**Hand-over after the visit: lifting axis for a feeder unit**

The customer builds feeder units for a large maker of packaging machines, whose buyers reopen the price every year. He needs a linear actuator with a stepper motor, to lift and position a guided carriage. He wants 6,000 a year at 140 euro each, and expects 3% off in each of the next two years.

- **Motion:** 100 mm of vertical stroke, 10 kg payload, 49 mm/s. Thrust 200 N rated, 400 N peak. A jam puts 850 N on the rod and must break nothing.
- **Positioning:** steps of 0.05 mm or finer. The carriage's weight always rests on the rod, and its own guide takes side loads.
- **Power failure:** his contactor shorts the windings. The load may then sink, at 10 mm/s at most.
- **Supply:** 24 V, 24 W averaged over a cycle, from his two-phase, six-wire driver at 2 A a phase. The plug is 2 x 3 ways at 4.2 mm pitch, and its socket is 250 mm from the motor. The cable must stand a 50 N tug.
- **Fixing:** an upright plate with four M5 screws on a 70 mm circle, which enter us by up to 10 mm. We may stand out 180 mm from the plate, in a bay 70 mm wide (cable apart). The rod runs up the plate, its axis 25 mm from it at most. At the bottom of the stroke there is 160 mm of room below the circle's centre.
- **Rod:** M6 thread on top for the carriage, M4 below for a switch flag. It must be changeable with the body bolted in place.
- **By hand:** the setter's knob has an 8 mm H7 bore, 18 mm deep, and goes on the motor's far end.
- **Mass:** 2 kg at most.
- **Surroundings:** dry indoor air, IP30.

We make small motors and gearheads. Our gear cutters go down to module 0.5, and two fitters must build 25 a day.

---

**What the carriage and a jam ask for**

Ten kilograms weigh 98 N, so the 200 N rating has a margin of two. The 400 N peak at 49 mm/s sizes the motor. The 850 N jam sizes teeth, shafts and bearings.

**A rack across the motor, not a screw**

The rod runs up the plate and the body stands out from it, so the two lie at right angles. A screw would need a right-angle drive and thrust bearings. With a sliding nut of 5 mm lead at 40% efficiency, 400 N takes 400 x 5 / 2π / 0.4 = 0.8 N m, more than the 0.54 N m I estimate for our motor at speed. A ball screw would do it, but eats into the 140 euro.

A rack and pinion turns the corner by itself. The rack goes nearest the plate, 20.5 mm from it, then come the gears, then the motor. A jam then loads the M5 screws over a short lever.

**Nine to one inside a 60 mm square**

A module 1 pinion of 14 teeth moves the rack 44 mm a turn. Straight on a 200-step motor, that is 0.22 mm a step and 400 N x 7 mm = 2.8 N m. The step is too coarse, and the torque is out of reach. A 9:1 reduction gives 4.89 mm a motor turn, 0.024 mm a step and 602 rpm at full speed.

One stage of 9:1 at module 0.5, our smallest, needs a wheel 63 mm across, centred 35 mm off the motor's axis. A case round it would fill the 70 mm bay, with the motor hung to one side. Two stages of 14 to 42 teeth fold into the square, with centre distances of 14 and 16.8 mm.

The modules grow with the load: 0.5, 0.6 and 1. In a jam the tooth forces are 189, 472 and 850 N. Over the working widths of 6, 10 and 9.7 mm (the rack's width at its pitch line), force per width and module is 63, 79 and 88 MPa. A form factor of about 3 puts the worst root near 260 MPa, which suits case-hardened 16MnCr5, whose roots endure about 430 MPa. The rack is C45; its induction hardening isn't in the model yet.

The output shaft runs in a 698 bearing before the rack and a 6900 behind it, with its wheel overhung by 12 mm. In a jam the rack pushes with 850 / cos 20° = 905 N and the wheel with 502 N. At worst the bearings see about 720 and 990 N, against static ratings near 910 and 1,270 N.

The intermediate shaft has 4 mm pivots in bought bronze bushes. Its front pivot is the most stressed place in the train: 378 N x 4.5 mm on a 3.67 mm relief gives about 350 MPa in a jam, and a quarter of that at 200 N. The notch of the relief raises both and isn't in this sum.

**Holding the rack to its pinion**

The rack is a 14 mm round bar with a toothed flat. Two sintered bronze bushes guide it, and the same flat in their bores stops it turning out of mesh. A key on each bush sets the flat toward the pinion. A square bar would need square guides. Round seats can be bored.

The length adds up: 15 mm out of the top bush, 63.2 mm over both bushes, 102 mm of travel and 9.8 mm for the lower stop and tail, 190 mm in all. At each end a rubber buffer, a washer and a snap ring stop the rack 2 mm beyond its stroke.

**A motor for the customer's driver**

The driver fixes two phases, six leads and 2 A. The stator has eight poles and a stack of 32.5 mm. The rotor has 50 teeth on four cores, with two magnets. I estimate 0.77 N m holding and 0.54 N m at 600 rpm, still to be tested. The peak needs 400 x 4.89 / 2π = 311 N mm, or 0.31 N m before losses. Even if friction takes a third, 0.47 N m is enough.

That torque hangs on an air gap of 0.06 mm. The flange and rear cap centre in the stator's honed bore, on spigots cut true to their bearing seats. The loosest fit lets a spigot shift 0.026 mm and its position error adds 0.010, so 0.024 mm remains for bearing play, the bearings' fit in their seats and bending, which are still to be added up. An aluminium sleeve keeps the magnets' flux out of the steel shaft.

**Castings that suit the price**

Rack case, gear case, bearing plate, motor flange and rear cap are die-cast in A380 and machined mainly at seats, joints and holes. At 6,000 a year the dies pay. Five bodies milled from solid would not meet the price. The cases have 0.75° of draft outside and 1.6° inside, and 0.4 mm of stock on their bearing seats and joint faces.

Laminations are stamped. The insulator and cable outlet are moulded. The first two pinions of the train and the rack's pinion are cut on their shafts, which saves three joints. Both rack bushes are the same piece, and so are both insulators.

**When the power goes**

A brake would cost money, length and current. The load's 98 N brings only 0.076 N m back to the motor, so I rely on the shorted windings. I estimate that 10 kg sinks at under 1 mm/s onto the upper buffer. With the plug pulled, only friction slows the load. One that must stay up needs a lock in the machine. As a dropping carriage can crush a hand, the head's label says, and its manual must say, that the carriage must rest on the upper buffer, or be propped, before the plug is pulled or the motor comes off.

**Cable**

The coil ends and six leads meet on a small board inside the rear cap. One 7 mm cable, about 300 mm long, leaves through an outlet on top, where a rubber cone grips it. It is delivered in two turns under a cable tie.

**Building and changing parts**

The rack goes into its bushes first, then the stops. On the bench the output shaft gets both bearings, the spacer and the key. The gear case goes over it, and only then is the output wheel pressed on, since it cannot pass the 18.5 mm lip behind the bearing. This unit passes beside the rack, and its case is dowelled and screwed to the rack case. The intermediate shaft and the bearing plate close the gears.

The motor eases into mesh as a unit. Four M4 x 55 screws run from its flange through the gear case into the rack case. For service the motor comes off with those four. The rack runs out upward once its lower stop is off, with the body still bolted in place.

**Check against the brief**

*Motion.* Stroke: met, 100 mm, and both bushes stay filled. Payload, speed, 200 N and 400 N: to be tested, since the motor's torque is an estimate, though it covers them. Jam at 850 N: to be tested. Teeth and bearings pass the sums above; the pivots' notch, the press fits and castings are not worked out here, and must be before release.

*Positioning.* Met, 0.024 mm a step against 0.05. If the load ever reverses, the gears' backlash shows as 0.10 + 0.06 + 0.02 = 0.18 mm at the rack.

*Power failure.* To be tested.

*Supply.* Six-wire driver: met, two phases on six leads. Whether 24 V is enough at 602 rpm, the torque test must show. 24 W average: to be tested. Two half windings of 1.4 ohm take 11.2 W cold and lifting 10 kg takes 4.8 W, before iron and gear losses. A stroke at 200 N can pass 24 W while it lasts. Plug: met, 2 x 3 ways at 4.2 mm. Reach: met, about 300 mm for 250, once the cable's tie is cut. 50 N tug: to be tested.

*Room.* Length met, 163.5 mm of 180. Width met, 60.6 mm of 70. Rack axis met, 20.5 mm of 25. Room below met, 143.4 mm, or 145.4 on the stop, of 160.

*Fixing, rod threads, rod change.* Met: four M5 threads 10 mm deep on a 70 mm circle, M6 and M4 in the rack's ends, and a rack that runs out upward.

*Knob.* Met: 21 mm of 8 h7 shaft for a bore 18 mm deep.

*Mass.* Estimated at 1.65 kg, to be weighed.

*IP30.* Met at the rear shaft; the rest is to be tested, as the joints have no gaskets. A 13 mm hole in the rear cap would leave a ring gap of 2.5 mm round the shaft, right at the probe's size. The bearing's shield lies behind it, but the probe may not get that far. So the hole is 12 mm, which leaves (12 - 8) / 2 = 2 mm. Dry indoor air suits the painted castings and the greased gears and rack.

*Module limit.* Met, 0.5.

*25 a day.* To be tested.

*Price.* Not costed. The costing, dies included, has to reach 140 euro, then 135.80 and 131.73 after the two cuts of 3%. Die castings, pinions cut on their shafts, shared pieces and the missing brake serve it.

design.py (build123d, millimetres) builds the pieces and their assembly, and ends with product, the parts list, where each made piece names the folder of its shop programs. Its other words: bodies: what moves as one, the first standing still; joins: how the copies of a body hold; joints: a tree, each at 0 in the pose drawn; flexible: thin and springy; stops: copies that meet at the end of a range; couples: gears, screws, belts and cables; cables: drawn only; order: each copy with the way it comes from, and how far; show: about six seconds of the product at work; stands: false if it is held, hung or bolted down; mounted: what a wall, door or bench holds; in_place: wound, tied or threaded where it sits; carries: the load of its use; yearly: how many are made in a year; spec: the ratings, loads, sizes and flows of such a product; drives: what moves each axis; tools: tool points with their payload; tolerances: datums, sizes and fits that matter, by piece. Part 1 of 2:

FILE: design.py
"""Rack-and-pinion linear head with its 60 mm two-phase hybrid stepper motor.

X runs along the motor from the head's mounting face, Z along the rack. Pieces on a shaft line are
built with that line as their own Z, their X along the product's Y and their Y upward.
"""
import math
from functools import cache

from build123d import *


# ---- Frame and stations along X
FRAME, CORNER_R = 60, 4
RACK_CASE_L, GEAR_CASE_L, FLANGE_L, STACK_L, CAP_L, REAR_SHAFT_L = 43.5, 38, 11.5, 32.5, 17, 21
GEAR_CASE_X = RACK_CASE_L
FLANGE_X = GEAR_CASE_X + GEAR_CASE_L
STACK_X = FLANGE_X + FLANGE_L
CAP_X = STACK_X + STACK_L
BOLT_CIRCLE = 70
CORNERS = [(sx * BOLT_CIRCLE / 8**0.5, sy * BOLT_CIRCLE / 8**0.5) for sx, sy in ((1, 1), (-1, 1), (-1, -1), (1, -1))]

# ---- Die castings
STOCK, LEAD = 0.4, 0.4  # left for machining; lead-in chamfers
DEEP_DRAFT, DEEP_CORE_DRAFT = 0.75, 1.6  # outside and inside of the two cases
LOW_DRAFT, LOW_CORE_DRAFT = 1.3, 3  # outside and inside of the shallow castings
EDGE_R, ROOT_R = 0.6, 0.8
PITCH = {3: 0.5, 4: 0.7, 5: 0.8, 6: 1}
CLEAR = {3: 3.4, 4: 4.5}
DOWEL_D, DOWEL_L, DOWEL_TIGHT, DOWEL_SLIP, DOWEL_IN = 3, 10, 2.98, 3.02, 6.5  # ISO 8734 pins and their reamed holes

# ---- Gear train, 9:1 and 44 mm of rack to a turn of the output shaft
PRESSURE_ANGLE, SHIFT, BACKLASH = 20, 0.3, 0.05
PINION_TEETH, WHEEL_TEETH = 14, 42
FIRST_M, SECOND_M, RACK_M = 0.5, 0.6, 1
STAGE, TURN_TRAVEL = WHEEL_TEETH / PINION_TEETH, math.pi * RACK_M * PINION_TEETH
THRUST, STALL = 200, 850
FIRST_CENTRES, SECOND_CENTRES = (m * (PINION_TEETH + WHEEL_TEETH) / 2 for m in (FIRST_M, SECOND_M))

# ---- Rack and its bushes. The head does its work through a rack that slides out once a stop is off
RACK_X, RACK_D, RACK_FLAT = 20.5, 14, 6
BUSH_FLANGE_D, BUSH_FLANGE_T, BUSH_MOUTH, BUSH_MOUTH_H = 24, 2, 0.8, 0.5
BUSH_D, BUSH_L, BUSH_PRESS, BUSH_NOSE, BUSH_TAIL_MOUTH = 18, 18, 0.04, 0.4, 0.3
LAND = 0.2  # the rounded edges are chamfers that end in a flat for the punches
BUSH_BAND = [-0.01, 0.01]  # the sizing die holds the body so, and it is always tight in its H7 seat
BUSH_SEAT, SPOT_FACE_D = 29.6, 24.6  # a shallow spot face squares the drafted wall under the flange
BUSH_FACE = BUSH_SEAT + BUSH_FLANGE_T
BUSH_KEY_W, BUSH_KEY_TO, KEY_PLAY, KEY_ROOM = 3, 9.9, 0.02, 0.2  # a key along each bush turns its flat to the pinion
BUSH_KEY_SINK, BUSH_KEY_SINK_Y = 4, 9.3  # countersink that leads it into its keyway
RACK_L, STROKE, RACK_PLAY = 190, 100, 0.06  # pressing the bushes in takes about 0.02 of this play
RACK_OUT, OVERRUN = 15, 2  # the load's end stands out of its bush at the bottom of the stroke; travel beyond each end of it
RACK_TOP = BUSH_FACE + RACK_OUT
AXIS_Z = RACK_L - RACK_TOP  # the motor's axis: bolted to its machine, the head leaves the rack room below
RACK_PLAIN, RACK_TAP, RACK_TAP_L = 13, 6, 10  # the uncut top end, tapped for the load
TAIL_TAP, TAIL_TAP_L = 4, 8  # under the teeth, for a switch dog
RACK_PITCH_Y = RACK_FLAT - RACK_M
RACK_GAPS = [k * math.pi * RACK_M - RACK_TOP for k in range(int((RACK_TOP - RACK_PLAIN) / math.pi / RACK_M), -int((RACK_L - RACK_TOP) / math.pi / RACK_M) - 2, -1)]

# ---- End stops on the rack: a rubber buffer, a washer and a DIN 471 ring in its groove
STOP_D, BUFFER_BORE, BUFFER_T, STOP_WASHER_T = 20, 13.5, 3, 1
CLIP_T, CLIP_BORE, GROOVE_D, GROOVE_W = 1, 12.9, 13.4, 1.1  # the ring is drawn free: it grips the bottom of its groove
STOPS = [(OVERRUN - RACK_OUT, 1), (-RACK_TOP - BUSH_FACE - STROKE - OVERRUN, -1)]  # each buffer's face from the rack's top, and the way to its ring
GROOVES = [z + way * (BUFFER_T + STOP_WASHER_T + GROOVE_W / 2) for z, way in STOPS]

# ---- Shaft lines, across the motor's axis
OUT_Y = RACK_PITCH_Y + RACK_M * (PINION_TEETH / 2 + SHIFT)
MID_ANGLE = -math.degrees(math.acos((FIRST_CENTRES**2 + OUT_Y**2 - SECOND_CENTRES**2) / (2 * FIRST_CENTRES * OUT_Y)))
OUT = (OUT_Y, 0)
MID = (FIRST_CENTRES * math.cos(math.radians(MID_ANGLE)), FIRST_CENTRES * math.sin(math.radians(MID_ANGLE)))

# ---- Bearings (bore, outside, width, inner ring's outside) and plain bushes
B608, B698, B6900 = (8, 22, 7, 12.5), (8, 19, 6, 11.5), (10, 22, 6, 13.8)
BEARING_FIT = 0.004  # the journals are k5
PIVOT_D, PIVOT_BUSH_D, PIVOT_BUSH_L, PIVOT_FLANGE_D, PIVOT_FLANGE_T, SHIM_T = 4, 8, 8, 12, 2, 0.5
PIVOT_PRESS = 0.03  # the bushes are sold s7 outside
SHIM_D = 6  # the thrust washers stay clear of the output wheel's tips
WAVE_D, WAVE_BORE, WAVE_T, WAVE_H, WAVE_SQUEEZE = 21.6, 17.8, 0.3, 2.06, 0.86  # free height and squeeze: 30 N on the motor's bearings, 20 to 40 over the stack's tolerance

# ---- Rack case
RACK_CASE_W, RIM_W, RIM_L = 60.6, 59.6, 3
NOTCH_W, NOTCH_L, NOTCH_SLOPE = 26, 2, 20
RACK_ROOM_W, RACK_FLOOR, COLUMN_R = 53.6, 3.5, 3.7
RIB_W, RIB_GAP = 24, 24  # ribs that hold the bushes
SHELF_Z, SHELF_FROM, RELIEF_D, RELIEF_L = 8, 0, 16, 0.5  # front output bearing
PAD_D, PAD_Y, PAD_SPAN = 6, 21, 15  # bosses for the case screws and dowels
CASE_SCREWS = [(PAD_SPAN / 2, PAD_Y), (-PAD_SPAN / 2, -PAD_Y)]
CASE_DOWELS = [(-PAD_SPAN / 2, PAD_Y), (PAD_SPAN / 2, -PAD_Y)]
SAVER_W, SAVER_H, SAVER_Y, SAVER_L = 19, 11, 20.5, 8  # cored pockets in the mounting face
MOUNT_TAP, MOUNT_TAP_L, CORNER_TAP_L, M3_TAP_L = 5, 10, 10.5, 7

# ---- Gear case and bearing plate, from the gear case's own front face
TAB_PLAY, TAB_FROM, TAB_TO = 0.35, 26.8, 29.3
SEAM_CHAMFER, REBATE_L, REBATE = 0.6, 1, 0.4  # the edge beside the rack case, and the step beside the motor
GEAR_ROOM_W, GEAR_FLOOR, BOSS_Z = 54.4, 3, 6.8
OUT_BOSS_D, OUT_TIE_W, OUT_SEAT_L, OUT_LIP_D, MID_BOSS_D = 27, 15, 5.5, 18.5, 13
PLATE_Z, POST_W, POST_CIRCLE = 29.5, 7, 52
POSTS = [(x * POST_CIRCLE / BOLT_CIRCLE, y * POST_CIRCLE / BOLT_CIRCLE) for x, y in CORNERS]
PLATE_SCREWS, PLATE_DOWELS = POSTS[0::2], POSTS[1::2]
POST_REACH, POST_CUT = 30.2, 8  # the posts are milled across, out to this radius and so wide
PLATE_W, PLATE_DIAGONAL, PLATE_T, PLATE_RING_D, PLATE_H, PLATE_SEAT_Z, PLATE_HOLE = 52.5, 59.6, 3, 44, 8.2, 6, 10
PLATE_X = GEAR_CASE_X + PLATE_Z
LABEL_W, LABEL_L, LABEL_T, LABEL_R = 21.5, 47, 0.1, 1.5  # self-adhesive film, printed with the warning to rest or prop the carriage before the plug is pulled or the motor comes off
LABEL_Z = AXIS_Z + FRAME / 2 - (GEAR_CASE_L / 2 + STOCK) * math.tan(math.radians(DEEP_DRAFT))

# ---- Gears and shafts, stations along X
SHAFT_D, SHAFT_END, SHAFT_SLIP = 8, 0.4, 0.01  # the motor's rear end is 8 h7, for the H7 bore of a knob, damper or encoder
JOURNAL_D, OUT_JOURNAL_D = SHAFT_D + BEARING_FIT, B6900[0] + BEARING_FIT
SHOULDER_D, OUT_SHOULDER_D, UNDERCUT_W, UNDERCUT = 10.4, 12, 0.8, 0.15  # shoulders for the inner rings; reliefs for the grinding wheel
RACK_PINION_W, OUT_WHEEL_W, FIRST_WHEEL_W = 13, 10, 6
OUT_FRONT_X, OUT_REAR_X, OUT_WHEEL_X, OUT_END_X = 2.5, GEAR_CASE_X + OUT_SEAT_L - 0.2 - B6900[2], 53, 65
OUT_STEP_X = OUT_REAR_X + B6900[2]
WHEEL_SPACER_D, WHEEL_SPACER_BORE, WHEEL_SPACER_L = 12.5, 9.6, OUT_WHEEL_X - OUT_STEP_X
KEYED_BORE, KEY_W, KEY_L, KEY_SUNK = 9.5, 3, 10, 1.8  # DIN 6885
KEYWAY_TO, KEY_X = KEYED_BORE / 2 + 1.4, OUT_WHEEL_X + OUT_WHEEL_W / 2
MID_FROM_X, MID_PINION_X, MID_PINION_W, FIRST_WHEEL_X, MID_END_X = 44.8, 52.8, 11, 64.3, 78.3
MID_COLLAR_D, WHEEL_BORE, WHEEL_PRESS, PIVOT_PLAY = 7, 6, 0.02, 0.03
WHEEL_SEAT_D = KEYED_BORE + WHEEL_PRESS  # the rear bearing passes over it freely
FIRST_WHEEL_PRESS = 0.025  # tighter than the keyed wheel: this fit alone carries a stall
MOTOR_PINION_X, MOTOR_PINION_W, MOTOR_PINION_D, NECK_D, NECK_L = 64, 7, 7.9, 5.9, 7
MOTOR_SHAFT_L = CAP_X + CAP_L + REAR_SHAFT_L - MOTOR_PINION_X

# ---- Motor's outline, flange and rear cap
LOBE_W, LOBE_R, STEP_R, EAR_L = 39, 2.5, 4.5, 7.5
PILOT_D, PILOT_L, PILOT_PLAY = 38.1, 2, 0.04  # NEMA 23 pilot
COIL_ROOM, FLANGE_FLOOR, CAP_FLOOR, SPIGOT_L, SPIGOT_STEP = 51.4, 3.5, 3.5, 2.3, 2.8
SPIGOT_PLAY, SPIGOT_POSITION = 0.01, 0.02  # true to the bearing seats, the spigots centre the rotor in its air gap
FRONT_SEAT_Z, FRONT_HOLE, REAR_HOLE = 0.5, 17, 12  # the rear hole leaves 2 mm round the shaft, too little for the 2.5 mm probe of IP30
TIES = [(sx * 25.5, sy * 15) for sx, sy in ((1, 1), (-1, 1), (-1, -1), (1, -1))]
TIE_L, TIE_SINK_D, TIE_SINK = 50, 6.4, 4.5
LEAD_NOTCH_W, LEAD_NOTCH_H, OUTLET_SEAT = 7, 6.5, 29.35

# ---- Stator and rotor
SHEET, POLES, POLE_TEETH, ROTOR_TEETH = 0.5, 8, 6, 50  # a sheet with its bonding varnish
BORE, AIR_GAP, TOOTH_W, TOOTH_H, ROTOR_GAP_W = 32, 0.06, 0.8, 0.7, 1.1
POLE_W, SHOE_BACK, SLOT_BOTTOM = 5.6, 18.3, 24.5
SHOE_W = BORE * math.sin(math.radians((POLE_TEETH - 1) * 180 / ROTOR_TEETH)) + TOOTH_W
STATOR_SHEETS, CORE_SHEETS = round(STACK_L / SHEET), 11  # the stator is stacked to its length, within half a sheet
# So is the rotor, over all its cores and magnets, to stay clear of the rear cap: from thick or thin strip, the cores take a sheet less or more in turn
CORE_L, MAGNET_D, MAGNET_BORE, MAGNET_T = CORE_SHEETS * SHEET, 26, 15.1, 2
# An aluminium sleeve keeps the magnets' flux out of the steel shaft. Its flange stops the cores, and its keyway clocks them
CORE_BORE, CORE_PLAY, SLEEVE_L, SLEEVE_FLANGE_D, SLEEVE_FLANGE_T = 15, 0.05, 29, 19, 2
CORE_KEY_W, CORE_KEY_TO, STACK_PIN_D, STACK_PIN_RADIUS = 3, 6.5, 2, 10.5
CORE_SEAT_D, CORE_SEAT_L, SLEEVE_PRESS, SEAT_LEAD, SEAT_LEAD_L = 10, 28, 0.03, 0.3, 1
SPACER_D, SPACER_BORE, SPACER_L = 11, 8.1, 5.3
FRONT_BEARING_X = FLANGE_X + FRONT_SEAT_Z
SLEEVE_X = FRONT_BEARING_X + B608[2] + SPACER_L
ROTOR_X = SLEEVE_X + SLEEVE_FLANGE_T
PAIR_L = 2 * CORE_L + MAGNET_T
PAIRS_X = (ROTOR_X, ROTOR_X + PAIR_L)
# The teeth stand a quarter of their pitch from the key, so a core that is turned over stands half a tooth from one that isn't.
# The magnets face each other with like poles: the two inner cores are the ones turned over
TOOTH_TURN = 90 / ROTOR_TEETH
CORES = [(PAIRS_X[0], False), (PAIRS_X[0] + CORE_L + MAGNET_T, True), (PAIRS_X[1], True), (PAIRS_X[1] + CORE_L + MAGNET_T, False)]
REAR_BEARING_X = ROTOR_X + CORE_SEAT_L + SPACER_L
REAR_SEAT_Z = REAR_BEARING_X + B608[2] + WAVE_H - WAVE_SQUEEZE - CAP_X

# ---- Insulator, coils and junction board
LINER_T, LINER_L, LINER_PLAY, LINER_DRAFT, END_T, RIM_T = 1.2, 16, 0.1, 0.5, 1, 1.3
LINER_IN = LINER_PLAY + LINER_T
FENCE_T, FENCE_W, FENCE_H, COIL_T = 1.2, 13.4, 4.4, 3.4  # fences and liners wall the coils in, and leave the winding needle a slit of 1.7
RIM_H = FENCE_H + 1.8  # the board's joints are clipped to 0.8 mm, and stand 1 mm clear
PEG_RADIUS, PEG_POST_D, PEG_D, PEG_L, PEG_HOLE = 25, 2.4, 1.4, 1.5, 1.6
PEGS = [(s * PEG_RADIUS * math.sin(math.pi / POLES), PEG_RADIUS * math.cos(math.pi / POLES)) for s in (-1, 1)]
BOARD_T, BOARD_X = 1, CAP_X + RIM_H
BOARD_OUTLINE = [(-13.5, 17.4), (13.5, 17.4), (13.5, 21.5), (10.2, 24.8), (-10.2, 24.8), (-13.5, 21.5)]
LEAD_PADS = [(2.4 * (k - 2.5), 19) for k in range(6)]
COIL_PADS = [(1.9 * (k - 3.5), 22.4) for k in range(8)]
LEAD_HOLE, COIL_HOLE, LEAD_D, WIRE_D = 0.9, 0.7, 1.4, 0.44  # the wire is 0.4 under its enamel
COIL_RADIUS = (SHOE_BACK + SLOT_BOTTOM) / 2

# ---- Cable outlet, about the cable's axis on top of the rear cap
OUTLET_X, OUTLET_H, OUTLET_BASE, OUTLET_TOP, OUTLET_LEAN = 133.4, 11, (15.6, 35), (13, 29), 0.3
COLLAR_D, COLLAR_H, CABLE_D = 12, 1, 7
SWELL_D, SWELL_TOP_D, SWELL_X, SWELL_Z = 15.6, 12, -1.5, 0.8  # the front wall swells round the cable, out over the stator
OUTLET_SCREW_Y, WELL_W, WELL_Z, HEAD_SINK_D, HEAD_Z = 11.3, 7, 7.2, 6.2, 6
GRIP_D, GRIP_TOP_D, GRIP_H, GRIP_BORE = 11.6, 10.2, 8.6, CABLE_D - 0.6  # rubber cone that grips the sheath
OUTLET_Z = AXIS_Z + OUTLET_SEAT

# ---- Corner screws: JIS pan heads and washers
SCREW_L, HEAD_D, HEAD_H, WASHER_D, WASHER_T, STAR_D, STAR_T = 55, 7, 2.6, 10, 0.8, 9, 0.9

# ---- Plug and cable tie
PLUG_L, PLUG_W, PLUG_H, PLUG_PITCH, CAVITY = 24, 14, 10.2, 4.2, 3.5
WAYS = [(PLUG_PITCH * (k % 3 - 1), PLUG_PITCH * (0.5 - k // 3)) for k in range(6)]
CONTACT_FROM, CONTACT_L, WEB_FROM, WEB_TO, WEB_HOLE = 6, 14, 12, 15, 2.2
BUNDLE_SPAN, STRAP_W, STRAP_T, TIE_HEAD = 4.4, 3.6, 1.2, (6.4, 6.2, 4.6)
# The cable's two turns, from the motor's axis under the outlet; the tie sits on the ninth point
LOOP = [(-4, 1.5, 53.5), (-12, 6.5, 63.5), (-20.5, 17, 69), (-25, 37.5, 64.5), (-17, 49.5, 52), (-3.5, 46.5, 40.5), (5.5, 32, 37.5), (5, 9.5, 48.5), (-1, -3, 61.5),
        (-13, -6.5, 72.5), (-24, 1.5, 81.5), (-28.5, 17, 84.5), (-24, 33, 79.5), (-11.5, 40, 68), (1.5, 33.5, 57.5), (9.5, 16, 54), (9, -3, 57)]
LOOP_FROM = Vector(OUTLET_X, 0, AXIS_Z)
PLUG_AT = Pos(LOOP_FROM + (-25, -26, 72.5)) * Rot(0, 0, 32) * Rot(0, 26, 0) * Rot(-26, 0, 0)
TIE_AT = Location(Plane(LOOP_FROM + LOOP[8], x_dir=(0.5, -0.8, -0.2), z_dir=(0.55, 0.5, -0.65)))

BASE = (Align.CENTER, Align.CENTER, Align.MIN)


def polar(radius, degrees):
    return (radius * math.cos(math.radians(degrees)), radius * math.sin(math.radians(degrees)))


def slope(degrees):
    return math.tan(math.radians(degrees))


def turned(profile):
    """A body of revolution about Z from (radius, z) points."""
    with BuildPart() as body:
        with BuildSketch(Plane.XZ):
            Polygon(*profile, align=None)
        revolve(axis=Axis.Z)
    return body.part


def ring(outside, bore, length, edge=0.0):
    with BuildPart() as body:
        Cylinder(outside / 2, length, align=BASE)
        Hole(bore / 2)
        if edge:
            chamfer(body.edges().filter_by(GeomType.CIRCLE), edge)
    return body.part


def seat(d, depth, lead=LEAD):
    """A flat-bottomed bore with a lead-in, sunk from z = 0."""
    return turned([(0, 0), (d / 2 + lead, 0), (d / 2, -lead), (d / 2, -depth), (0, -depth)])


def drill_depth(d, thread):
    return thread + 3 * PITCH[d]


def tapped(d, thread):
    """A blind tapped hole with its countersink and the tap drill's point."""
    core, depth = (d - PITCH[d]) / 2, drill_depth(d, thread)
    return turned([(0, 0), (d / 2 + 0.2, 0), (d / 2, -0.2), (d / 2, -thread), (core, -thread), (core, -depth), (0, -depth - core / slope(59))])


def dowel_hole(depth):
    """A blind reamed hole, drilled 0.2 under the pin's size and 1 deeper."""
    r, drill = DOWEL_TIGHT / 2, DOWEL_D / 2 - 0.1
    return turned([(0, 0), (r + 0.3, 0), (r, -0.3), (r, -depth), (drill, -depth), (drill, -depth - 1), (0, -depth - 1 - drill / slope(59))])


def core_pin(d, depth, draft=LOW_CORE_DRAFT, nose=EDGE_R):
    """A tapered core, d across at z = 0."""
    with BuildPart() as pin:
        Cone(d / 2 - depth * slope(draft), d / 2, depth, align=(Align.CENTER, Align.CENTER, Align.MAX))
        if nose:
            fillet(pin.edges().sort_by(Axis.Z)[0], nose)
    return pin.part


def undercut(r, z):
    """The relief beside a shoulder, on a ground seat of radius r."""
    return turned([(r - UNDERCUT, z), (r + 0.1, z), (r + 0.1, z + UNDERCUT_W), (r - UNDERCUT, z + UNDERCUT_W)])


def from_top(z, points=((0, 0),)):
    return [Pos(x, y, z) for x, y in points]


def from_below(z, points=((0, 0),)):
    return [Pos(x, y, z) * Rot(180, 0, 0) for x, y in points]


def tip_d(module, teeth, shift):
    return module * (teeth + 2 + 2 * shift)


def gear(module, teeth, shift, tip=None):
    """Involute spur gear with a tooth on +X."""
    angle = math.radians(PRESSURE_ANGLE)
    pitch = module * teeth / 2
    base, root, top = pitch * math.cos(angle), pitch - module * (1.25 - shift), (tip or tip_d(module, teeth, shift)) / 2
    at_base = (module * (math.pi / 2 + 2 * shift * math.tan(angle)) - BACKLASH) / (2 * pitch) + math.tan(angle) - angle

    def flank(r, middle, side):
        roll = math.acos(min(base / r, 1))
        return polar(r, middle + side * math.degrees(at_base - math.tan(roll) + roll))

    low = max(base, root + 0.4 * module)
    with BuildSketch() as outline:
        with BuildLine():
            for k in range(teeth):
                middle = 360 * k / teeth
                for side in (-1, 1):
                    ThreePointArc([flank(r, middle, side) for r in (low, 0.6 * low + 0.4 * top, top)])
                ThreePointArc(flank(top, middle, -1), polar(top, middle), flank(top, middle, 1))
                ThreePointArc(flank(low, middle, 1), polar(root, middle + 180 / teeth), flank(low, middle + 360 / teeth, -1))
        make_face()
    return outline.sketch


def motor_outline():
    """The square frame with its corners stepped in, to clear the corner screws."""
    with BuildSketch() as outline:
        Rectangle(FRAME, LOBE_W)
        Rectangle(LOBE_W, FRAME)
        fillet(outline.vertices().filter_by(lambda v: max(abs(v.X), abs(v.Y)) < LOBE_W / 2 + 0.1), STEP_R)
        fillet(outline.vertices().filter_by(lambda v: max(abs(v.X), abs(v.Y)) > FRAME / 2 - 0.1), LOBE_R)
    return outline.sketch


def octagon(across, corner=0.0):
    with BuildSketch() as outline:
        RegularPolygon(across / 2, 8, major_radius=False, rotation=22.5)
        if corner:
            fillet(outline.vertices(), corner)
    return outline.sketch


def case_room(width, top, floor):
    """The hollow of a case, with a screw column left in each corner."""
    with BuildPart() as room:
        with BuildSketch(Plane.XY.offset(top)) as plan:
            Rectangle(width, width)
            with PolarLocations(BOLT_CIRCLE / 2, 4, 45):
                with Locations((COLUMN_R * 2**0.5, 0)):
                    RectangleRounded(4 * COLUMN_R, 4 * COLUMN_R, COLUMN_R, rotation=45, mode=Mode.SUBTRACT)
            fillet(plan.vertices().filter_by(lambda v: max(abs(v.X), abs(v.Y)) > width / 2 - 0.01), 1.9)
        extrude(amount=floor - top, taper=DEEP_CORE_DRAFT)
        fillet(room.faces().sort_by(Axis.Z)[0].edges(), EDGE_R)
    return room.part


def tongue(width, length, inner, outer):
    """A tab or notch of the case joint: it hangs from z = 0 on the +Y side, its flanks sloping in."""
    with BuildPart() as body:
        with BuildSketch(Plane.XZ.offset(-inner)):
            Trapezoid(width, length, 90 - NOTCH_SLOPE, rotation=180, align=(Align.CENTER, Align.MIN))
        extrude(amount=inner - outer)
    return body.part


def floor_edges(casting, z):
    return casting.edges().filter_by(lambda e: all(abs((e @ t).Z - z) < 1e-4 for t in (0, 0.5, 1)))


def bush_faces(distance):
    """Top and bottom of the rack case on the rack's axis, looking outward."""
    return [Pos(0, s * distance, RACK_X) * Rot(-s * 90, 0, 0) for s in (1, -1)]


def bush_core():
    return core_pin(BUSH_D - 2 * STOCK, RACK_CASE_W / 2 - RIB_GAP / 2 - 1.2, 2.3)


@cache
def rack_case_casting():
    top, parting = RACK_CASE_L + STOCK, RACK_CASE_L - RIM_L
    with BuildPart() as case:
        with BuildSketch(Plane.XY.offset(parting)):
            RectangleRounded(RACK_CASE_W, RACK_CASE_W, CORNER_R + 0.3)
        extrude(amount=-parting, taper=DEEP_DRAFT)
        fillet(case.faces().sort_by(Axis.Z)[0].edges(), EDGE_R)
        with BuildSketch(Plane.XY.offset(parting)):
            RectangleRounded(RIM_W, RIM_W, CORNER_R)
        extrude(amount=top - parting, taper=LOW_CORE_DRAFT)
        add(case_room(RACK_ROOM_W, top, RACK_FLOOR), mode=Mode.SUBTRACT)
        wall, rib_top = RACK_ROOM_W / 2 + 1, RACK_X + RIB_W / 2
        with BuildPart(mode=Mode.PRIVATE) as ribs:  # ribs that hold the bushes
            with BuildSketch(Plane.XZ):
                with BuildLine():
                    shoulder = polar(RIB_W / 2, DEEP_CORE_DRAFT)
                    foot = shoulder[0] + (RACK_X + shoulder[1] - 1) * slope(DEEP_CORE_DRAFT)
                    Polyline((shoulder[0], RACK_X + shoulder[1]), (foot, 1), (-foot, 1), (-shoulder[0], RACK_X + shoulder[1]))
                    ThreePointArc((shoulder[0], RACK_X + shoulder[1]), (0, rib_top), (-shoulder[0], RACK_X + shoulder[1]))
                make_face()
            extrude(amount=wall, both=True)
            with BuildSketch(Plane.XY.offset(rib_top + 1)):
                Rectangle(FRAME, RIB_GAP)
            extrude(amount=-rib_top - 1, taper=DEEP_CORE_DRAFT, mode=Mode.SUBTRACT)
        add(ribs.part)
        with BuildSketch(Plane.XY.offset(top)):  # bosses for the case screws and dowels
            with Locations(CASE_SCREWS + CASE_DOWELS):
                Circle(PAD_D / 2)
        extrude(amount=RACK_X - top, taper=-DEEP_CORE_DRAFT)
        with BuildSketch(Plane.XY.offset(SHELF_Z)):  # shelf for the front output bearing
            with Locations((SHELF_FROM, 0)):
                RectangleRounded(wall - SHELF_FROM, RIB_GAP, 1, align=(Align.MIN, Align.CENTER))
        extrude(amount=RACK_FLOOR - SHELF_Z, taper=-LOW_CORE_DRAFT)
        with Locations((0, 0, top)), PolarLocations(0, 4):
            add(tongue(NOTCH_W + 2 * STOCK * slope(NOTCH_SLOPE), NOTCH_L + STOCK, TAB_FROM - 0.3, FRAME), mode=Mode.SUBTRACT)
        with BuildPart(mode=Mode.PRIVATE) as saver:  # pockets that keep the ribs' feet thin
            with BuildSketch():
                RectangleRounded(SAVER_W, SAVER_H, 2.5)
            extrude(amount=SAVER_L, taper=4)
            fillet(saver.faces().sort_by(Axis.Z)[-1].edges(), ROOT_R)
        with Locations((0, SAVER_Y), (0, -SAVER_Y)):
            add(saver.part, mode=Mode.SUBTRACT)
        with Locations(bush_faces(RACK_CASE_W / 2)):
            add(bush_core(), mode=Mode.SUBTRACT)
        with Locations(from_top(SHELF_Z, [OUT])):
            add(core_pin(B698[1] - 2 * STOCK, SHELF_Z - OUT_FRONT_X - STOCK, 4.5), mode=Mode.SUBTRACT)
        with Locations(from_below(0, CORNERS)):
            add(core_pin(3.9, 11), mode=Mode.SUBTRACT)
        with Locations(from_top(top, CORNERS)):
            add(core_pin(3, 8, 3.4), mode=Mode.SUBTRACT)
    return case.part


def make_rack_case():
    with BuildPart() as case:
        add(rack_case_casting())
        split(bisect_by=Plane.XY.offset(RACK_CASE_L), keep=Keep.BOTTOM)
        with Locations(from_top(SHELF_Z, [OUT])):  # seat of a 698 bearing, relieved for its inner ring
            add([seat(B698[1], SHELF_Z - OUT_FRONT_X), seat(RELIEF_D, SHELF_Z - OUT_FRONT_X + RELIEF_L)], mode=Mode.SUBTRACT)
        with Locations(bush_faces(BUSH_SEAT)):
            add(seat(BUSH_D, BUSH_SEAT - RIB_GAP / 2 + 2), mode=Mode.SUBTRACT)
            Cylinder(SPOT_FACE_D / 2, 1, align=BASE, mode=Mode.SUBTRACT)
            with Locations((BUSH_KEY_SINK_Y, 0)):  # lead-in of the keyway
                Cone(0, BUSH_KEY_SINK / 2, BUSH_KEY_SINK / 2, align=(Align.CENTER, Align.CENTER, Align.MAX), mode=Mode.SUBTRACT)
        with Locations((0, 0, RACK_X)):  # one keyway through both bush seats, on the pinion's side
            Box(BUSH_KEY_TO + KEY_ROOM, RACK_CASE_W, BUSH_KEY_W, align=(Align.MIN, Align.CENTER, Align.CENTER), mode=Mode.SUBTRACT)
        with Locations(from_top(RACK_CASE_L, CORNERS)):
            add(tapped(4, CORNER_TAP_L), mode=Mode.SUBTRACT)
        with Locations(from_top(RACK_CASE_L, CASE_SCREWS)):
            add(tapped(3, M3_TAP_L), mode=Mode.SUBTRACT)
        with Locations(from_top(RACK_CASE_L, CASE_DOWELS)):
            add(dowel_hole(DOWEL_IN), mode=Mode.SUBTRACT)
        with Locations(from_below(0, CORNERS)):  # four M5 on a 70 mm circle, the 60 mm gearhead pattern
            add(tapped(MOUNT_TAP, MOUNT_TAP_L), mode=Mode.SUBTRACT)
    return case.part


@cache
def gear_case_casting():
    top = GEAR_CASE_L + STOCK
    with BuildPart() as case:
        with BuildSketch(Plane.XY.offset(top)):
            RectangleRounded(FRAME, FRAME, CORNER_R)
        extrude(amount=-top - STOCK, taper=DEEP_DRAFT)
        chamfer(case.faces().sort_by(Axis.Z)[0].edges(), SEAM_CHAMFER + STOCK)
        with PolarLocations(0, 4):  # the joint face has no stock round its tabs
            with Locations((0, TAB_FROM - 0.5, -STOCK)):
                Box(NOTCH_W + 1, 5, STOCK, align=(Align.CENTER, Align.MIN, Align.MIN), mode=Mode.SUBTRACT)
            add(tongue(NOTCH_W - 2 * TAB_PLAY, NOTCH_L - TAB_PLAY, TAB_FROM, TAB_TO))
            with Locations((0, TAB_TO)):
                Box(NOTCH_W - 2 * TAB_PLAY, TAB_TO - TAB_FROM, SEAM_CHAMFER, align=(Align.CENTER, Align.MAX, Align.MIN))
        add(case_room(GEAR_ROOM_W, top, GEAR_FLOOR), mode=Mode.SUBTRACT)
        with BuildSketch(Plane.XY.offset(PLATE_Z + STOCK)):  # posts for the bearing plate
            with PolarLocations((POST_CIRCLE + BOLT_CIRCLE) / 4 - 1, 4, 45):
                SlotCenterToCenter((BOLT_CIRCLE - POST_CIRCLE) / 2 - 2, POST_W)
        extrude(amount=GEAR_FLOOR - PLATE_Z - STOCK, taper=-DEEP_CORE_DRAFT)
        for centre, d in ((OUT, OUT_BOSS_D), (MID, MID_BOSS_D)):  # bearing bosses
            with Locations((*centre, GEAR_FLOOR)):
                Cone(d / 2 + 0.4, d / 2, BOSS_Z + STOCK - GEAR_FLOOR, align=BASE)
        with BuildSketch(Plane.XY.offset(BOSS_Z + STOCK)):  # the larger one is tied to the wall
            with Locations(OUT):
                Rectangle(GEAR_ROOM_W / 2 - OUT_Y, OUT_TIE_W, align=(Align.MIN, Align.CENTER))
        extrude(amount=GEAR_FLOOR - BOSS_Z - STOCK, taper=-6)
        fillet(floor_edges(case, GEAR_FLOOR).filter_by(lambda e: e.geom_type == GeomType.CIRCLE and e.radius > MID_BOSS_D / 2), EDGE_R)
        with Locations(from_below(-STOCK, [OUT])):
            add(core_pin(B6900[1] - 2 * STOCK, OUT_SEAT_L, 4.5), mode=Mode.SUBTRACT)
        with Locations(from_top(BOSS_Z + STOCK, [MID])):
            add(core_pin(PIVOT_BUSH_D - 2 * STOCK, BOSS_Z - 1, 4.5), mode=Mode.SUBTRACT)
        with Locations(from_top(top, CORNERS) + from_below(-STOCK, CORNERS)):
            add(core_pin(4.2, 12), mode=Mode.SUBTRACT)
    return case.part


def make_gear_case():
    with BuildPart() as case:
        add(gear_case_casting())
        split(bisect_by=Plane.XY.offset(GEAR_CASE_L), keep=Keep.BOTTOM)
        with BuildSketch(Plane.XY.offset(GEAR_CASE_L)):  # the step beside the motor
            Rectangle(FRAME, FRAME)
            RectangleRounded(FRAME - 2 * REBATE, FRAME - 2 * REBATE, CORNER_R - REBATE, mode=Mode.SUBTRACT)
        extrude(amount=-REBATE_L, mode=Mode.SUBTRACT)
        with BuildSketch():  # the joint face, milled between the tabs
            Rectangle(FRAME, FRAME)
            with PolarLocations(TAB_FROM - 0.4, 4):
                Rectangle(5, NOTCH_W + 0.8, align=(Align.MIN, Align.CENTER), mode=Mode.SUBTRACT)
        extrude(amount=-STOCK, mode=Mode.SUBTRACT)
        with BuildSketch(Plane.XY.offset(PLATE_Z)):  # the plate's seats
            with PolarLocations(POST_REACH - POST_CUT / 2, 4, 45):
                SlotCenterToCenter(POST_W, POST_CUT, rotation=90)
        extrude(amount=STOCK, mode=Mode.SUBTRACT)
        with Locations(from_below(0, [OUT])):  # seat of a 6900 bearing
            add([seat(B6900[1], OUT_SEAT_L), seat(OUT_LIP_D, BOSS_Z + STOCK)], mode=Mode.SUBTRACT)
        with Locations(from_top(BOSS_Z, [MID])):
            add(seat(PIVOT_BUSH_D, BOSS_Z), mode=Mode.SUBTRACT)
            Cylinder(MID_BOSS_D / 2 + 0.5, 1, align=BASE, mode=Mode.SUBTRACT)
        for points, d, depth in ((CORNERS, CLEAR[4], GEAR_CASE_L), (CASE_SCREWS, CLEAR[3], GEAR_FLOOR), (CASE_DOWELS, DOWEL_SLIP, GEAR_FLOOR)):
            with Locations(from_below(0, points)):
                add(seat(d, depth, 0.3), mode=Mode.SUBTRACT)
        with Locations(from_top(PLATE_Z, PLATE_SCREWS)):
            add(tapped(3, M3_TAP_L), mode=Mode.SUBTRACT)
        with Locations(from_top(PLATE_Z, PLATE_DOWELS)):
            add(dowel_hole(DOWEL_IN), mode=Mode.SUBTRACT)
    return case.part


@cache
def bearing_plate_casting():
    with BuildPart() as plate:
        with BuildSketch(Plane.XY.offset(-STOCK)) as plan:
            Rectangle(PLATE_W, PLATE_W)
            Rectangle(PLATE_DIAGONAL, PLATE_DIAGONAL, rotation=45, mode=Mode.INTERSECT)
            fillet(plan.vertices(), 3)
        extrude(amount=PLATE_T + STOCK, taper=LOW_CORE_DRAFT)
        with Locations((0, 0, PLATE_T)):
            Cone(PLATE_RING_D / 2 + 0.3, PLATE_RING_D / 2, PLATE_H - PLATE_T, align=BASE)
        with Locations(from_top(PLATE_H)):
            add(core_pin(PILOT_D - 2 * STOCK, PLATE_H - PLATE_T, 4.5, nose=0), mode=Mode.SUBTRACT)
        with Locations((*MID, PLATE_T)):
            Cone(MID_BOSS_D / 2 + 0.3, MID_BOSS_D / 2, PLATE_SEAT_Z + STOCK - PLATE_T, align=BASE)
        fillet(floor_edges(plate, PLATE_T).filter_by(lambda e: max(abs(e.center().X), abs(e.center().Y)) < PLATE_RING_D / 2 + 1 and e.geom_type == GeomType.CIRCLE and e.radius > 4), 0.6)
        with Locations(from_top(PLATE_SEAT_Z + STOCK, [MID])):
            add(core_pin(PIVOT_BUSH_D - 2 * STOCK, PLATE_SEAT_Z - 0.5, 4.5), mode=Mode.SUBTRACT)
    return plate.part


def make_bearing_plate():
    with BuildPart() as plate:
        add(bearing_plate_casting())
        split(bisect_by=Plane.XY, keep=Keep.TOP)
        with Locations(from_top(PLATE_H)):  # register for the motor's pilot
            add(seat(PILOT_D, PLATE_H - PLATE_SEAT_Z), mode=Mode.SUBTRACT)
        for points, d, depth in (([MID], PIVOT_BUSH_D, PLATE_SEAT_Z), ([(0, 0)], PLATE_HOLE, PLATE_T), (PLATE_SCREWS, CLEAR[3], PLATE_T), (PLATE_DOWELS, DOWEL_SLIP, PLATE_T)):
            with Locations(from_below(0, points)):
                add(seat(d, depth, 0.3), mode=Mode.SUBTRACT)
    return plate.part


def bearing_boss(height):
    """The boss round a motor bearing as cast, hanging from its tip at z = 0."""
    r = BORE / 2 + STOCK
    return turned([(0, 0), (r, 0), (r + height * slope(LOW_CORE_DRAFT), -height), (0, -height)])


def spigot_cut():
    """What is milled off a bearing boss, whose tip then centres in the stator's bore."""
    r, wide = (BORE - SPIGOT_PLAY) / 2, BORE / 2 + 2
    return turned([(0, 0), (r - 0.3, 0), (r, -0.3), (r, -SPIGOT_STEP), (wide, -SPIGOT_STEP), (wide, 1), (0, 1)])


def coil_room(depth):
    with BuildPart() as room:
        extrude(octagon(COIL_ROOM, 3), amount=-depth, taper=LOW_CORE_DRAFT)
    return room.part


@cache
def motor_flange_casting():
    top, tip = FLANGE_L + STOCK, FLANGE_L + SPIGOT_L + STOCK
    with BuildPart() as flange:
        with BuildSketch(Plane.XY.offset(-STOCK)):
            RectangleRounded(FRAME + 0.4, FRAME + 0.4, CORNER_R + 0.2)
        extrude(amount=top + STOCK, taper=LOW_DRAFT)
        with BuildSketch(Plane.XY.offset(EAR_L)):  # the corners drop to the screws' seats
            with PolarLocations(LOBE_W / 2**0.5, 4, 45):
                RectangleRounded(FRAME, FRAME, STEP_R, rotation=-45, align=(Align.MIN, Align.MIN))
        extrude(amount=top - EAR_L, taper=-LOW_DRAFT, mode=Mode.SUBTRACT)
        fillet(flange.edges().filter_by(lambda e: EAR_L + 1 < e.center().Z < top - 1 and max(abs(e.center().X), abs(e.center().Y)) > FRAME / 2 - 0.5), LOBE_R)
        with Locations(from_top(top)):  # room for the coil ends
            add(coil_room(top - FLANGE_FLOOR), mode=Mode.SUBTRACT)
        with Locations(from_top(tip)):
            add(bearing_boss(tip - FLANGE_FLOOR))
            add(core_pin(B608[1] - 2 * STOCK, tip - FRONT_SEAT_Z - STOCK), mode=Mode.SUBTRACT)
        fillet(floor_edges(flange, FLANGE_FLOOR), ROOT_R)
        with Locations(from_top(-STOCK)):
            add(core_pin(PILOT_D + 2 * STOCK + 0.2, PILOT_L - STOCK, nose=0))
    return flange.part


def make_motor_flange():
    tip, pilot = FLANGE_L + SPIGOT_L, (PILOT_D - PILOT_PLAY) / 2
    with BuildPart() as flange:
        add(motor_flange_casting())
        add(turned([(BORE / 2 + 2, FLANGE_L), (FRAME, FLANGE_L), (FRAME, tip), (BORE / 2 + 2, tip)]), mode=Mode.SUBTRACT)
        add(turned([(pilot - LEAD, -PILOT_L), (pilot, LEAD - PILOT_L), (pilot, 0), (FRAME, 0), (FRAME, -PILOT_L)]), mode=Mode.SUBTRACT)
        with Locations(from_top(tip)):  # seat of a 608 bearing
            add([spigot_cut(), seat(B608[1], tip - FRONT_SEAT_Z), seat(FRONT_HOLE, tip + PILOT_L)], mode=Mode.SUBTRACT)
        with Locations(CORNERS):
            Hole(CLEAR[4] / 2)
        with Locations(from_top(FLANGE_L, TIES)):
            add(tapped(3, M3_TAP_L), mode=Mode.SUBTRACT)
    return flange.part


@cache
def rear_cap_casting():
    tip = -SPIGOT_L - STOCK
    with BuildPart() as cap:
        extrude(Pos(0, 0, -STOCK) * motor_outline(), amount=CAP_L + STOCK, taper=LOW_DRAFT)
        fillet(cap.faces().sort_by(Axis.Z)[-1].edges(), EDGE_R)
        with Locations(from_below(-STOCK)):  # room for the coil ends and the board
            add(coil_room(CAP_L - CAP_FLOOR + STOCK), mode=Mode.SUBTRACT)
        with Locations(from_below(tip)):
            add(bearing_boss(CAP_L - CAP_FLOOR - tip))
            add(core_pin(B608[1] - 2 * STOCK, REAR_SEAT_Z - STOCK - tip), mode=Mode.SUBTRACT)
        fillet(floor_edges(cap, CAP_L - CAP_FLOOR), ROOT_R)
        with Locations(from_top(CAP_L, TIES)):  # the tie screws' heads are sunk
            add(core_pin(TIE_SINK_D, TIE_SINK, nose=0), mode=Mode.SUBTRACT)
    return cap.part


def make_rear_cap():
    top = Plane((0, OUTLET_SEAT, OUTLET_X - CAP_X), x_dir=(1, 0, 0), z_dir=(0, 1, 0))
    with BuildPart() as cap:
        add(rear_cap_casting())
        add(turned([(BORE / 2 + 2, 0), (FRAME, 0), (FRAME, -SPIGOT_L), (BORE / 2 + 2, -SPIGOT_L)]), mode=Mode.SUBTRACT)
        with Locations(from_below(-SPIGOT_L)):  # seat of a 608 bearing and its wave washer
            add([spigot_cut(), seat(B608[1], REAR_SEAT_Z + SPIGOT_L), seat(REAR_HOLE, CAP_L + SPIGOT_L)], mode=Mode.SUBTRACT)
        with Locations(TIES):
            Hole(CLEAR[3] / 2)
        split(bisect_by=top, keep=Keep.BOTTOM)  # the outlet's seat
        with BuildSketch(top):  # notch for the leads, open toward the stator, and the outlet's two M3 holes
            SlotCenterPoint((0, CAP_L / 2), (0, 0), LEAD_NOTCH_W)
            with Locations((OUTLET_SCREW_Y, 0), (-OUTLET_SCREW_Y, 0)):
                Circle(3 / 2)
        extrude(amount=-LEAD_NOTCH_H, mode=Mode.SUBTRACT)
    return cap.part


def slot_side(inset=0.0, shoe=SHOE_W):
    """Half a winding slot beside the pole on +X: from the shoe's tip to the slot's middle, moved in by inset."""
    bottom = SLOT_BOTTOM - inset
    return [(SHOE_BACK + inset, shoe / 2), (SHOE_BACK + inset, POLE_W / 2 + inset), (bottom, POLE_W / 2 + inset), (bottom, bottom * slope(180 / POLES))]


def mirrored(points):
    """The same points on the other side of the slot's middle, in reverse."""
    c, s = polar(1, 360 / POLES)
    return [(x * c + y * s, x * s - y * c) for x, y in reversed(points)]


def slot_outline(inset=0.0, shoe=SHOE_W, mouth=BORE / 2 - 2):
    side = [(mouth, shoe / 2), *slot_side(inset, shoe)]
    return side + mirrored(side[:-1])


def make_stator_lamination():
    with BuildPart() as sheet:
        with BuildSketch():
            add(motor_outline())
            Circle(BORE / 2, mode=Mode.SUBTRACT)  # bore, poles, teeth and tie holes
            with PolarLocations(0, POLES):
                Polygon(*slot_outline(), align=None, mode=Mode.SUBTRACT)
                with PolarLocations(BORE / 2, POLE_TEETH - 1, -(POLE_TEETH - 2) * 180 / ROTOR_TEETH, (POLE_TEETH - 1) * 360 / ROTOR_TEETH):
                    Rectangle(2 * TOOTH_H, math.pi * BORE / ROTOR_TEETH - TOOTH_W, mode=Mode.SUBTRACT)
            with Locations(TIES):
                Circle(CLEAR[3] / 2, mode=Mode.SUBTRACT)
        extrude(amount=SHEET)
    return sheet.part


def make_rotor_lamination():
    r = BORE / 2 - AIR_GAP
    with BuildPart() as sheet:
        with BuildSketch():
            Circle(r)
            with PolarLocations(r, ROTOR_TEETH, TOOTH_TURN + 180 / ROTOR_TEETH):
                Rectangle(2 * TOOTH_H, ROTOR_GAP_W, mode=Mode.SUBTRACT)
            Circle(CORE_BORE / 2, mode=Mode.SUBTRACT)
            with Locations((CORE_KEY_TO, 0)):  # key
                Rectangle(CORE_KEY_W, CORE_KEY_W - KEY_PLAY, align=(Align.MIN, Align.CENTER))
            with PolarLocations(STACK_PIN_RADIUS, 2, 45):  # holes for the stacking pins, which also tell a core's two sides apart
                Circle(STACK_PIN_D / 2, mode=Mode.SUBTRACT)
        extrude(amount=SHEET)
    return sheet.part


def make_insulator():
    def liner(thinner):
        outer, inner = slot_side(LINER_PLAY + thinner, FENCE_W), slot_side(LINER_IN - thinner, FENCE_W)
        outer, inner = ([(side[0][0], side[0][1] - thinner), *side[1:]] for side in (outer, inner))
        return outer + mirrored(outer[:-1]) + (inner + mirrored(inner[:-1]))[::-1]

    rim_in = 2 * (SLOT_BOTTOM - LINER_IN)
    with BuildPart() as insulator:
        with BuildSketch():  # end plate over the poles, out to the back iron
            add(octagon(rim_in + 2 * RIM_T))
            add(octagon(2 * (SHOE_BACK + LINER_IN - FENCE_T)), mode=Mode.SUBTRACT)
            with PolarLocations(0, POLES):
                Polygon(*slot_outline(LINER_IN, FENCE_W, SHOE_BACK - 1), align=None, mode=Mode.SUBTRACT)
        extrude(amount=END_T)
        with BuildSketch(Plane.XY.offset(END_T)):
            add(octagon(rim_in + 2 * RIM_T))
        extrude(amount=RIM_H - END_T, taper=1)
        with BuildSketch(Plane.XY.offset(END_T)):
            add(octagon(rim_in))
        extrude(amount=RIM_H - END_T, taper=-1, mode=Mode.SUBTRACT)
        with BuildSketch(Plane.XY.offset(END_T)):  # fences that keep the coils off the rotor
            with PolarLocations(SHOE_BACK + LINER_IN - FENCE_T / 2, POLES):
                Rectangle(FENCE_T, FENCE_W)
        extrude(amount=FENCE_H - END_T, taper=1)
        with BuildPart(mode=Mode.PRIVATE) as slot:
            for z, thinner in ((0, 0), (-LINER_L, LINER_L * slope(LINER_DRAFT + 0.02))):
                with BuildSketch(Plane.XY.offset(z)):
                    Polygon(*liner(thinner), align=None)
            loft(ruled=True)
        with PolarLocations(0, POLES):
            add(slot.part)
        with Locations(PEGS):  # posts and pegs for the junction board
            Cone(PEG_POST_D / 2, PEG_POST_D / 2 - 0.1, RIM_H, align=BASE)
            with Locations((0, 0, RIM_H)):
                Cone(PEG_D / 2, PEG_D / 2 - 0.1, PEG_L, align=BASE)
    return insulator.part


def make_coil():
    """2 x 27 turns of 0.4 mm wire about its own Z, which fill two thirds of its section; drawn as one solid"""
    wide, long = POLE_W + 2 * LINER_IN, STACK_L + 2 * END_T
    with BuildPart() as coil:
        with BuildSketch():
            RectangleRounded(long + 2 * COIL_T, wide + 2 * COIL_T, COIL_T)
            Rectangle(long, wide, mode=Mode.SUBTRACT)
        extrude(amount=(SLOT_BOTTOM - SHOE_BACK) / 2 - LINER_IN, both=True)
        fillet([e for f in coil.faces().filter_by(Axis.Z) for e in f.outer_wire().edges()], 1)
    return coil.part


def make_junction_board():
    with BuildPart() as board:
        with BuildSketch():
            Polygon(*BOARD_OUTLINE, align=None)
            for points, d in ((PEGS, PEG_HOLE), (LEAD_PADS, LEAD_HOLE), (COIL_PADS, COIL_HOLE)):
                with Locations(points):
                    Circle(d / 2, mode=Mode.SUBTRACT)
        extrude(amount=BOARD_T)
    return board.part

def make_motor_shaft():
    neck, r, core, slip = MOTOR_PINION_W + NECK_L, JOURNAL_D / 2, (CORE_SEAT_D + SLEEVE_PRESS) / 2, (SHAFT_D - SHAFT_SLIP) / 2
    front, rear, step = (x - MOTOR_PINION_X for x in (ROTOR_X, ROTOR_X + CORE_SEAT_L, REAR_BEARING_X + B608[2]))
    with BuildPart() as shaft:
        extrude(gear(FIRST_M, PINION_TEETH, SHIFT, MOTOR_PINION_D), amount=MOTOR_PINION_W)  # topped so that a 608 passes
        add(turned([(0, 0), (MOTOR_PINION_D / 2 - SHAFT_END, 0), (r + 1 - SHAFT_END, 1 + r - MOTOR_PINION_D / 2), (r + 1 - SHAFT_END, neck), (0, neck)]), mode=Mode.INTERSECT)
        add(turned([(0, MOTOR_PINION_W), (NECK_D / 2, MOTOR_PINION_W), (NECK_D / 2, neck), (r, neck + 2 * (r - NECK_D / 2)),  # the hob runs out in the neck
                    (r, front), (core - SEAT_LEAD, front), (core, front + SEAT_LEAD_L), (core, rear - SEAT_LEAD_L), (core - SEAT_LEAD, rear), (r, rear),
                    (r, step), (slip, step), (slip, MOTOR_SHAFT_L - SHAFT_END), (slip - SHAFT_END, MOTOR_SHAFT_L), (0, MOTOR_SHAFT_L)]))
        add([undercut(r, z) for z in (front - UNDERCUT_W, rear, step)], mode=Mode.SUBTRACT)
    return shaft.part


def make_rotor_sleeve():
    r, flange = (CORE_BORE - CORE_PLAY) / 2, SLEEVE_FLANGE_D / 2
    depth = SLEEVE_L - SLEEVE_FLANGE_T
    with BuildPart() as sleeve:
        add(turned([(0, 0), (flange, 0), (flange, SLEEVE_FLANGE_T), (r, SLEEVE_FLANGE_T), (r, SLEEVE_L - LEAD), (r - LEAD, SLEEVE_L), (0, SLEEVE_L)]))
        add(undercut(r, SLEEVE_FLANGE_T), mode=Mode.SUBTRACT)
        with Locations(from_top(SLEEVE_L)):  # the reamed bore ends in a shoulder, which stops on the shaft's seat
            add([seat(CORE_SEAT_D, depth - 0.5, 0.3), seat(CORE_SEAT_D - 0.2, depth, 0.3)], mode=Mode.SUBTRACT)
        with Locations(from_below(0)):
            add(seat(SPACER_BORE, SLEEVE_FLANGE_T, 0.3), mode=Mode.SUBTRACT)
        with Locations((CORE_KEY_TO - KEY_ROOM, 0)):  # keyway
            Box(flange, CORE_KEY_W, SLEEVE_L, align=(Align.MIN, Align.CENTER, Align.MIN), mode=Mode.SUBTRACT)
    return sleeve.part


def make_rotor_spacer():
    return ring(SPACER_D, SPACER_BORE, SPACER_L, 0.3)


def make_intermediate_shaft():
    pinion, wheel, end = MID_PINION_X - MID_FROM_X, FIRST_WHEEL_X - MID_FROM_X, MID_END_X - MID_FROM_X
    r, fit, seat_end = (PIVOT_D - PIVOT_PLAY) / 2, (WHEEL_BORE + FIRST_WHEEL_PRESS) / 2, wheel + FIRST_WHEEL_W
    with BuildPart() as shaft:
        add(turned([(0, 0), (r - SHAFT_END, 0), (r, SHAFT_END), (r, pinion), (MID_COLLAR_D / 2, pinion), (MID_COLLAR_D / 2, wheel), (fit, wheel),
                    (fit, seat_end - SHAFT_END), (fit - SHAFT_END, seat_end), (r, seat_end), (r, end - SHAFT_END), (r - SHAFT_END, end), (0, end)]))
        extrude(Pos(0, 0, pinion) * gear(SECOND_M, PINION_TEETH, SHIFT), amount=MID_PINION_W)
        add([undercut(r, pinion - UNDERCUT_W), undercut(fit, wheel), undercut(r, seat_end)], mode=Mode.SUBTRACT)
    return shaft.part


def make_first_wheel():
    with BuildPart() as wheel:
        extrude(gear(FIRST_M, WHEEL_TEETH, -SHIFT), amount=FIRST_WHEEL_W)
        Hole(WHEEL_BORE / 2)
        chamfer(wheel.edges().filter_by(lambda e: e.geom_type == GeomType.CIRCLE and abs(e.radius - WHEEL_BORE / 2) < 0.001 and e.is_closed), LEAD)
    return wheel.part


def make_output_shaft():
    front, teeth, rear, step, end = (x - OUT_FRONT_X for x in (OUT_FRONT_X + B698[2], RACK_X - RACK_PINION_W / 2, OUT_REAR_X, OUT_STEP_X - 0.2, OUT_END_X))
    r, journal, fit = JOURNAL_D / 2, OUT_JOURNAL_D / 2, WHEEL_SEAT_D / 2
    with BuildPart() as shaft:
        add(turned([(0, 0), (r - SHAFT_END, 0), (r, SHAFT_END), (r, front), (SHOULDER_D / 2, front), (SHOULDER_D / 2, teeth), (OUT_SHOULDER_D / 2, teeth), (OUT_SHOULDER_D / 2, rear),
                    (journal, rear), (journal, step - SHAFT_END), (fit, step), (fit, end - SHAFT_END), (fit - SHAFT_END, end), (0, end)]))
        extrude(Pos(0, 0, teeth) * gear(RACK_M, PINION_TEETH, SHIFT), amount=RACK_PINION_W)
        add([undercut(r, front - UNDERCUT_W), undercut(journal, rear), undercut(fit, step)], mode=Mode.SUBTRACT)
        with BuildSketch(Plane.YZ.offset(KEYED_BORE / 2 - KEY_SUNK)):  # seat of a DIN 6885 key
            with Locations((0, KEY_X - OUT_FRONT_X)):
                SlotOverall(KEY_L, KEY_W, rotation=90)
        extrude(amount=KEY_W, mode=Mode.SUBTRACT)
    return shaft.part


def make_output_wheel():
    with BuildPart() as wheel:
        extrude(gear(SECOND_M, WHEEL_TEETH, -SHIFT), amount=OUT_WHEEL_W)
        Hole(KEYED_BORE / 2)
        chamfer(wheel.edges().filter_by(lambda e: e.geom_type == GeomType.CIRCLE and abs(e.radius - KEYED_BORE / 2) < 0.001 and e.is_closed), LEAD)
        Box(KEYWAY_TO, KEY_W, 3 * OUT_WHEEL_W, align=(Align.MIN, Align.CENTER, Align.CENTER), mode=Mode.SUBTRACT)  # DIN 6885 keyway
    return wheel.part


def make_wheel_spacer():
    return ring(WHEEL_SPACER_D, WHEEL_SPACER_BORE, WHEEL_SPACER_L, 0.3)


def make_rack():  # its top end at z = 0
    r, flat = (RACK_D - RACK_PLAY) / 2, RACK_FLAT - RACK_PLAY / 2
    gap, root = (math.pi * RACK_M / 2 + BACKLASH) / 2, RACK_PITCH_Y - 1.25 * RACK_M
    with BuildPart() as rack:
        add(turned([(0, 0), (r - 0.5, 0), (r, -0.5), (r, 0.5 - RACK_L), (r - 0.5, -RACK_L), (0, -RACK_L)]))
        split(bisect_by=Plane.ZX.offset(flat), keep=Keep.BOTTOM)
        with BuildSketch(Plane.YZ):
            with Locations([(0, z) for z in RACK_GAPS]):
                half = lambda y: gap + (y - RACK_PITCH_Y) * slope(PRESSURE_ANGLE)
                Polygon((root, -half(root)), (RACK_FLAT, -half(RACK_FLAT)), (RACK_FLAT, half(RACK_FLAT)), (root, half(root)), align=None)
        extrude(amount=r, both=True, mode=Mode.SUBTRACT)
        with Locations([(0, 0, z - GROOVE_W / 2) for z in GROOVES]):  # grooves for the stops' DIN 471 rings
            add(ring(RACK_D, GROOVE_D, GROOVE_W), mode=Mode.SUBTRACT)
        add(tapped(RACK_TAP, RACK_TAP_L), mode=Mode.SUBTRACT)
        with Locations(from_below(-RACK_L)):
            add(tapped(TAIL_TAP, TAIL_TAP_L), mode=Mode.SUBTRACT)
    return rack.part


def make_stop_buffer():
    return ring(STOP_D, BUFFER_BORE, BUFFER_T)


def rack_bore(wider=0.0):
    """Round, with the flat that keeps the rack from turning."""
    with BuildSketch() as section:
        Circle(RACK_D / 2 + wider)
        with Locations((0, RACK_FLAT + wider)):
            Rectangle(RACK_D, RACK_D, align=(Align.CENTER, Align.MIN), mode=Mode.SUBTRACT)
    return section.sketch


def bush_key():
    """The section of the key on a bush's body, behind the flat"""
    with BuildSketch() as section:
        Rectangle(BUSH_KEY_W - KEY_PLAY, BUSH_KEY_TO, align=(Align.CENTER, Align.MIN))
        fillet(section.vertices(), 0.3)
    return section.sketch


def make_rack_bush():
    r, flange = (BUSH_D + BUSH_PRESS) / 2, BUSH_FLANGE_D / 2
    with BuildPart() as bush:
        add(turned([(0, -BUSH_L), (r - 0.5, -BUSH_L), (r - LAND, BUSH_NOSE - BUSH_L), (r, BUSH_NOSE - BUSH_L), (r, 0), (flange, 0),
                    (flange, BUSH_FLANGE_T - 0.35), (flange - LAND, BUSH_FLANGE_T - 0.35), (flange - 0.7, BUSH_FLANGE_T), (0, BUSH_FLANGE_T)]))
        extrude(bush_key(), amount=BUSH_NOSE - BUSH_L)
        extrude(rack_bore(), amount=BUSH_L, both=True, mode=Mode.SUBTRACT)
        for z, mouth, depth in ((BUSH_FLANGE_T, BUSH_MOUTH, -BUSH_MOUTH_H), (-BUSH_L, 0.5, BUSH_TAIL_MOUTH)):
            loft([Pos(0, 0, z) * rack_bore(mouth), Pos(0, 0, z + depth) * rack_bore(LAND)], ruled=True, mode=Mode.SUBTRACT)
    return bush.part


def grip_cone():
    return turned([(0, 0), (GRIP_D / 2, 0), (GRIP_TOP_D / 2, GRIP_H), (0, GRIP_H)])


def outlet_shell():
    """The outlet's outside, with its screw wells."""
    with BuildPart() as outlet:
        with BuildSketch():
            RectangleRounded(*OUTLET_BASE, 0.8)
        with BuildSketch(Plane.XY.offset(OUTLET_H)):
            with Locations((OUTLET_LEAN, 0)):
                RectangleRounded(*OUTLET_TOP, 0.8)
        loft(ruled=True)
        with Locations((SWELL_X, 0)):
            Cone(SWELL_D / 2, SWELL_TOP_D / 2, OUTLET_H, align=BASE)
        fillet(outlet.edges().filter_by(lambda e: OUTLET_H / 3 < e.center().Z < 2 * OUTLET_H / 3 and e.center().X < 0 and 1 < abs(e.center().Y) < SWELL_D / 2), 4)
        fillet(outlet.faces().sort_by(Axis.Z)[-1].edges(), 0.5)
        with Locations((0, 0, OUTLET_H - 0.6)):
            Cone(COLLAR_D / 2, COLLAR_D / 2 - 0.15, COLLAR_H + 0.6, align=BASE)
        fillet(outlet.faces().sort_by(Axis.Z)[-1].edges(), 0.8)
        with BuildSketch(Plane.XY.offset(WELL_Z)):
            with Locations((0, OUTLET_SCREW_Y + WELL_W), (0, -OUTLET_SCREW_Y - WELL_W)):
                SlotCenterToCenter(2 * WELL_W, WELL_W, rotation=90)
        extrude(amount=OUTLET_H, taper=-1, mode=Mode.SUBTRACT)
        with Locations(from_top(WELL_Z, [(0, OUTLET_SCREW_Y), (0, -OUTLET_SCREW_Y)])):
            add(core_pin(HEAD_SINK_D, WELL_Z - HEAD_Z, 1, nose=0), mode=Mode.SUBTRACT)
    return outlet.part


def outlet_hollows():
    """What the core forms from below"""
    with BuildPart() as hollows:
        add(grip_cone())
        Cone(CABLE_D / 2 + 0.25, CABLE_D / 2 + 0.1, OUTLET_H + COLLAR_H, align=BASE)
        with Locations((0, OUTLET_SCREW_Y), (0, -OUTLET_SCREW_Y)):
            Cone(CLEAR[3] / 2 + 0.1, CLEAR[3] / 2, HEAD_Z, align=BASE)
        with BuildSketch():  # pockets that keep the walls even
            with GridLocations(9, 21.8, 2, 2):
                RectangleRounded(2.4, 9.2, 1)
        extrude(amount=HEAD_Z - 1, taper=1.5)
        with GridLocations(8.9, 14.8, 2, 2):
            Cone(0.9, 0.75, GRIP_H, align=BASE)
        with Locations((-OUTLET_BASE[0] / 2 + 0.1, 0)):  # the swell clears the stator
            Box(2, SWELL_D, SWELL_Z, align=(Align.MAX, Align.CENTER, Align.MIN))
    return hollows.part


def make_cable_outlet():
    with BuildPart() as outlet:
        add(outlet_shell())
        add(outlet_hollows(), mode=Mode.SUBTRACT)
    return outlet.part


def make_cable_grip():
    with BuildPart() as grip:
        add(grip_cone())
        Hole(GRIP_BORE / 2)
    return grip.part


def make_label():
    with BuildPart() as label:
        with BuildSketch():
            RectangleRounded(LABEL_W, LABEL_L, LABEL_R)
        extrude(amount=LABEL_T)
    return label.part
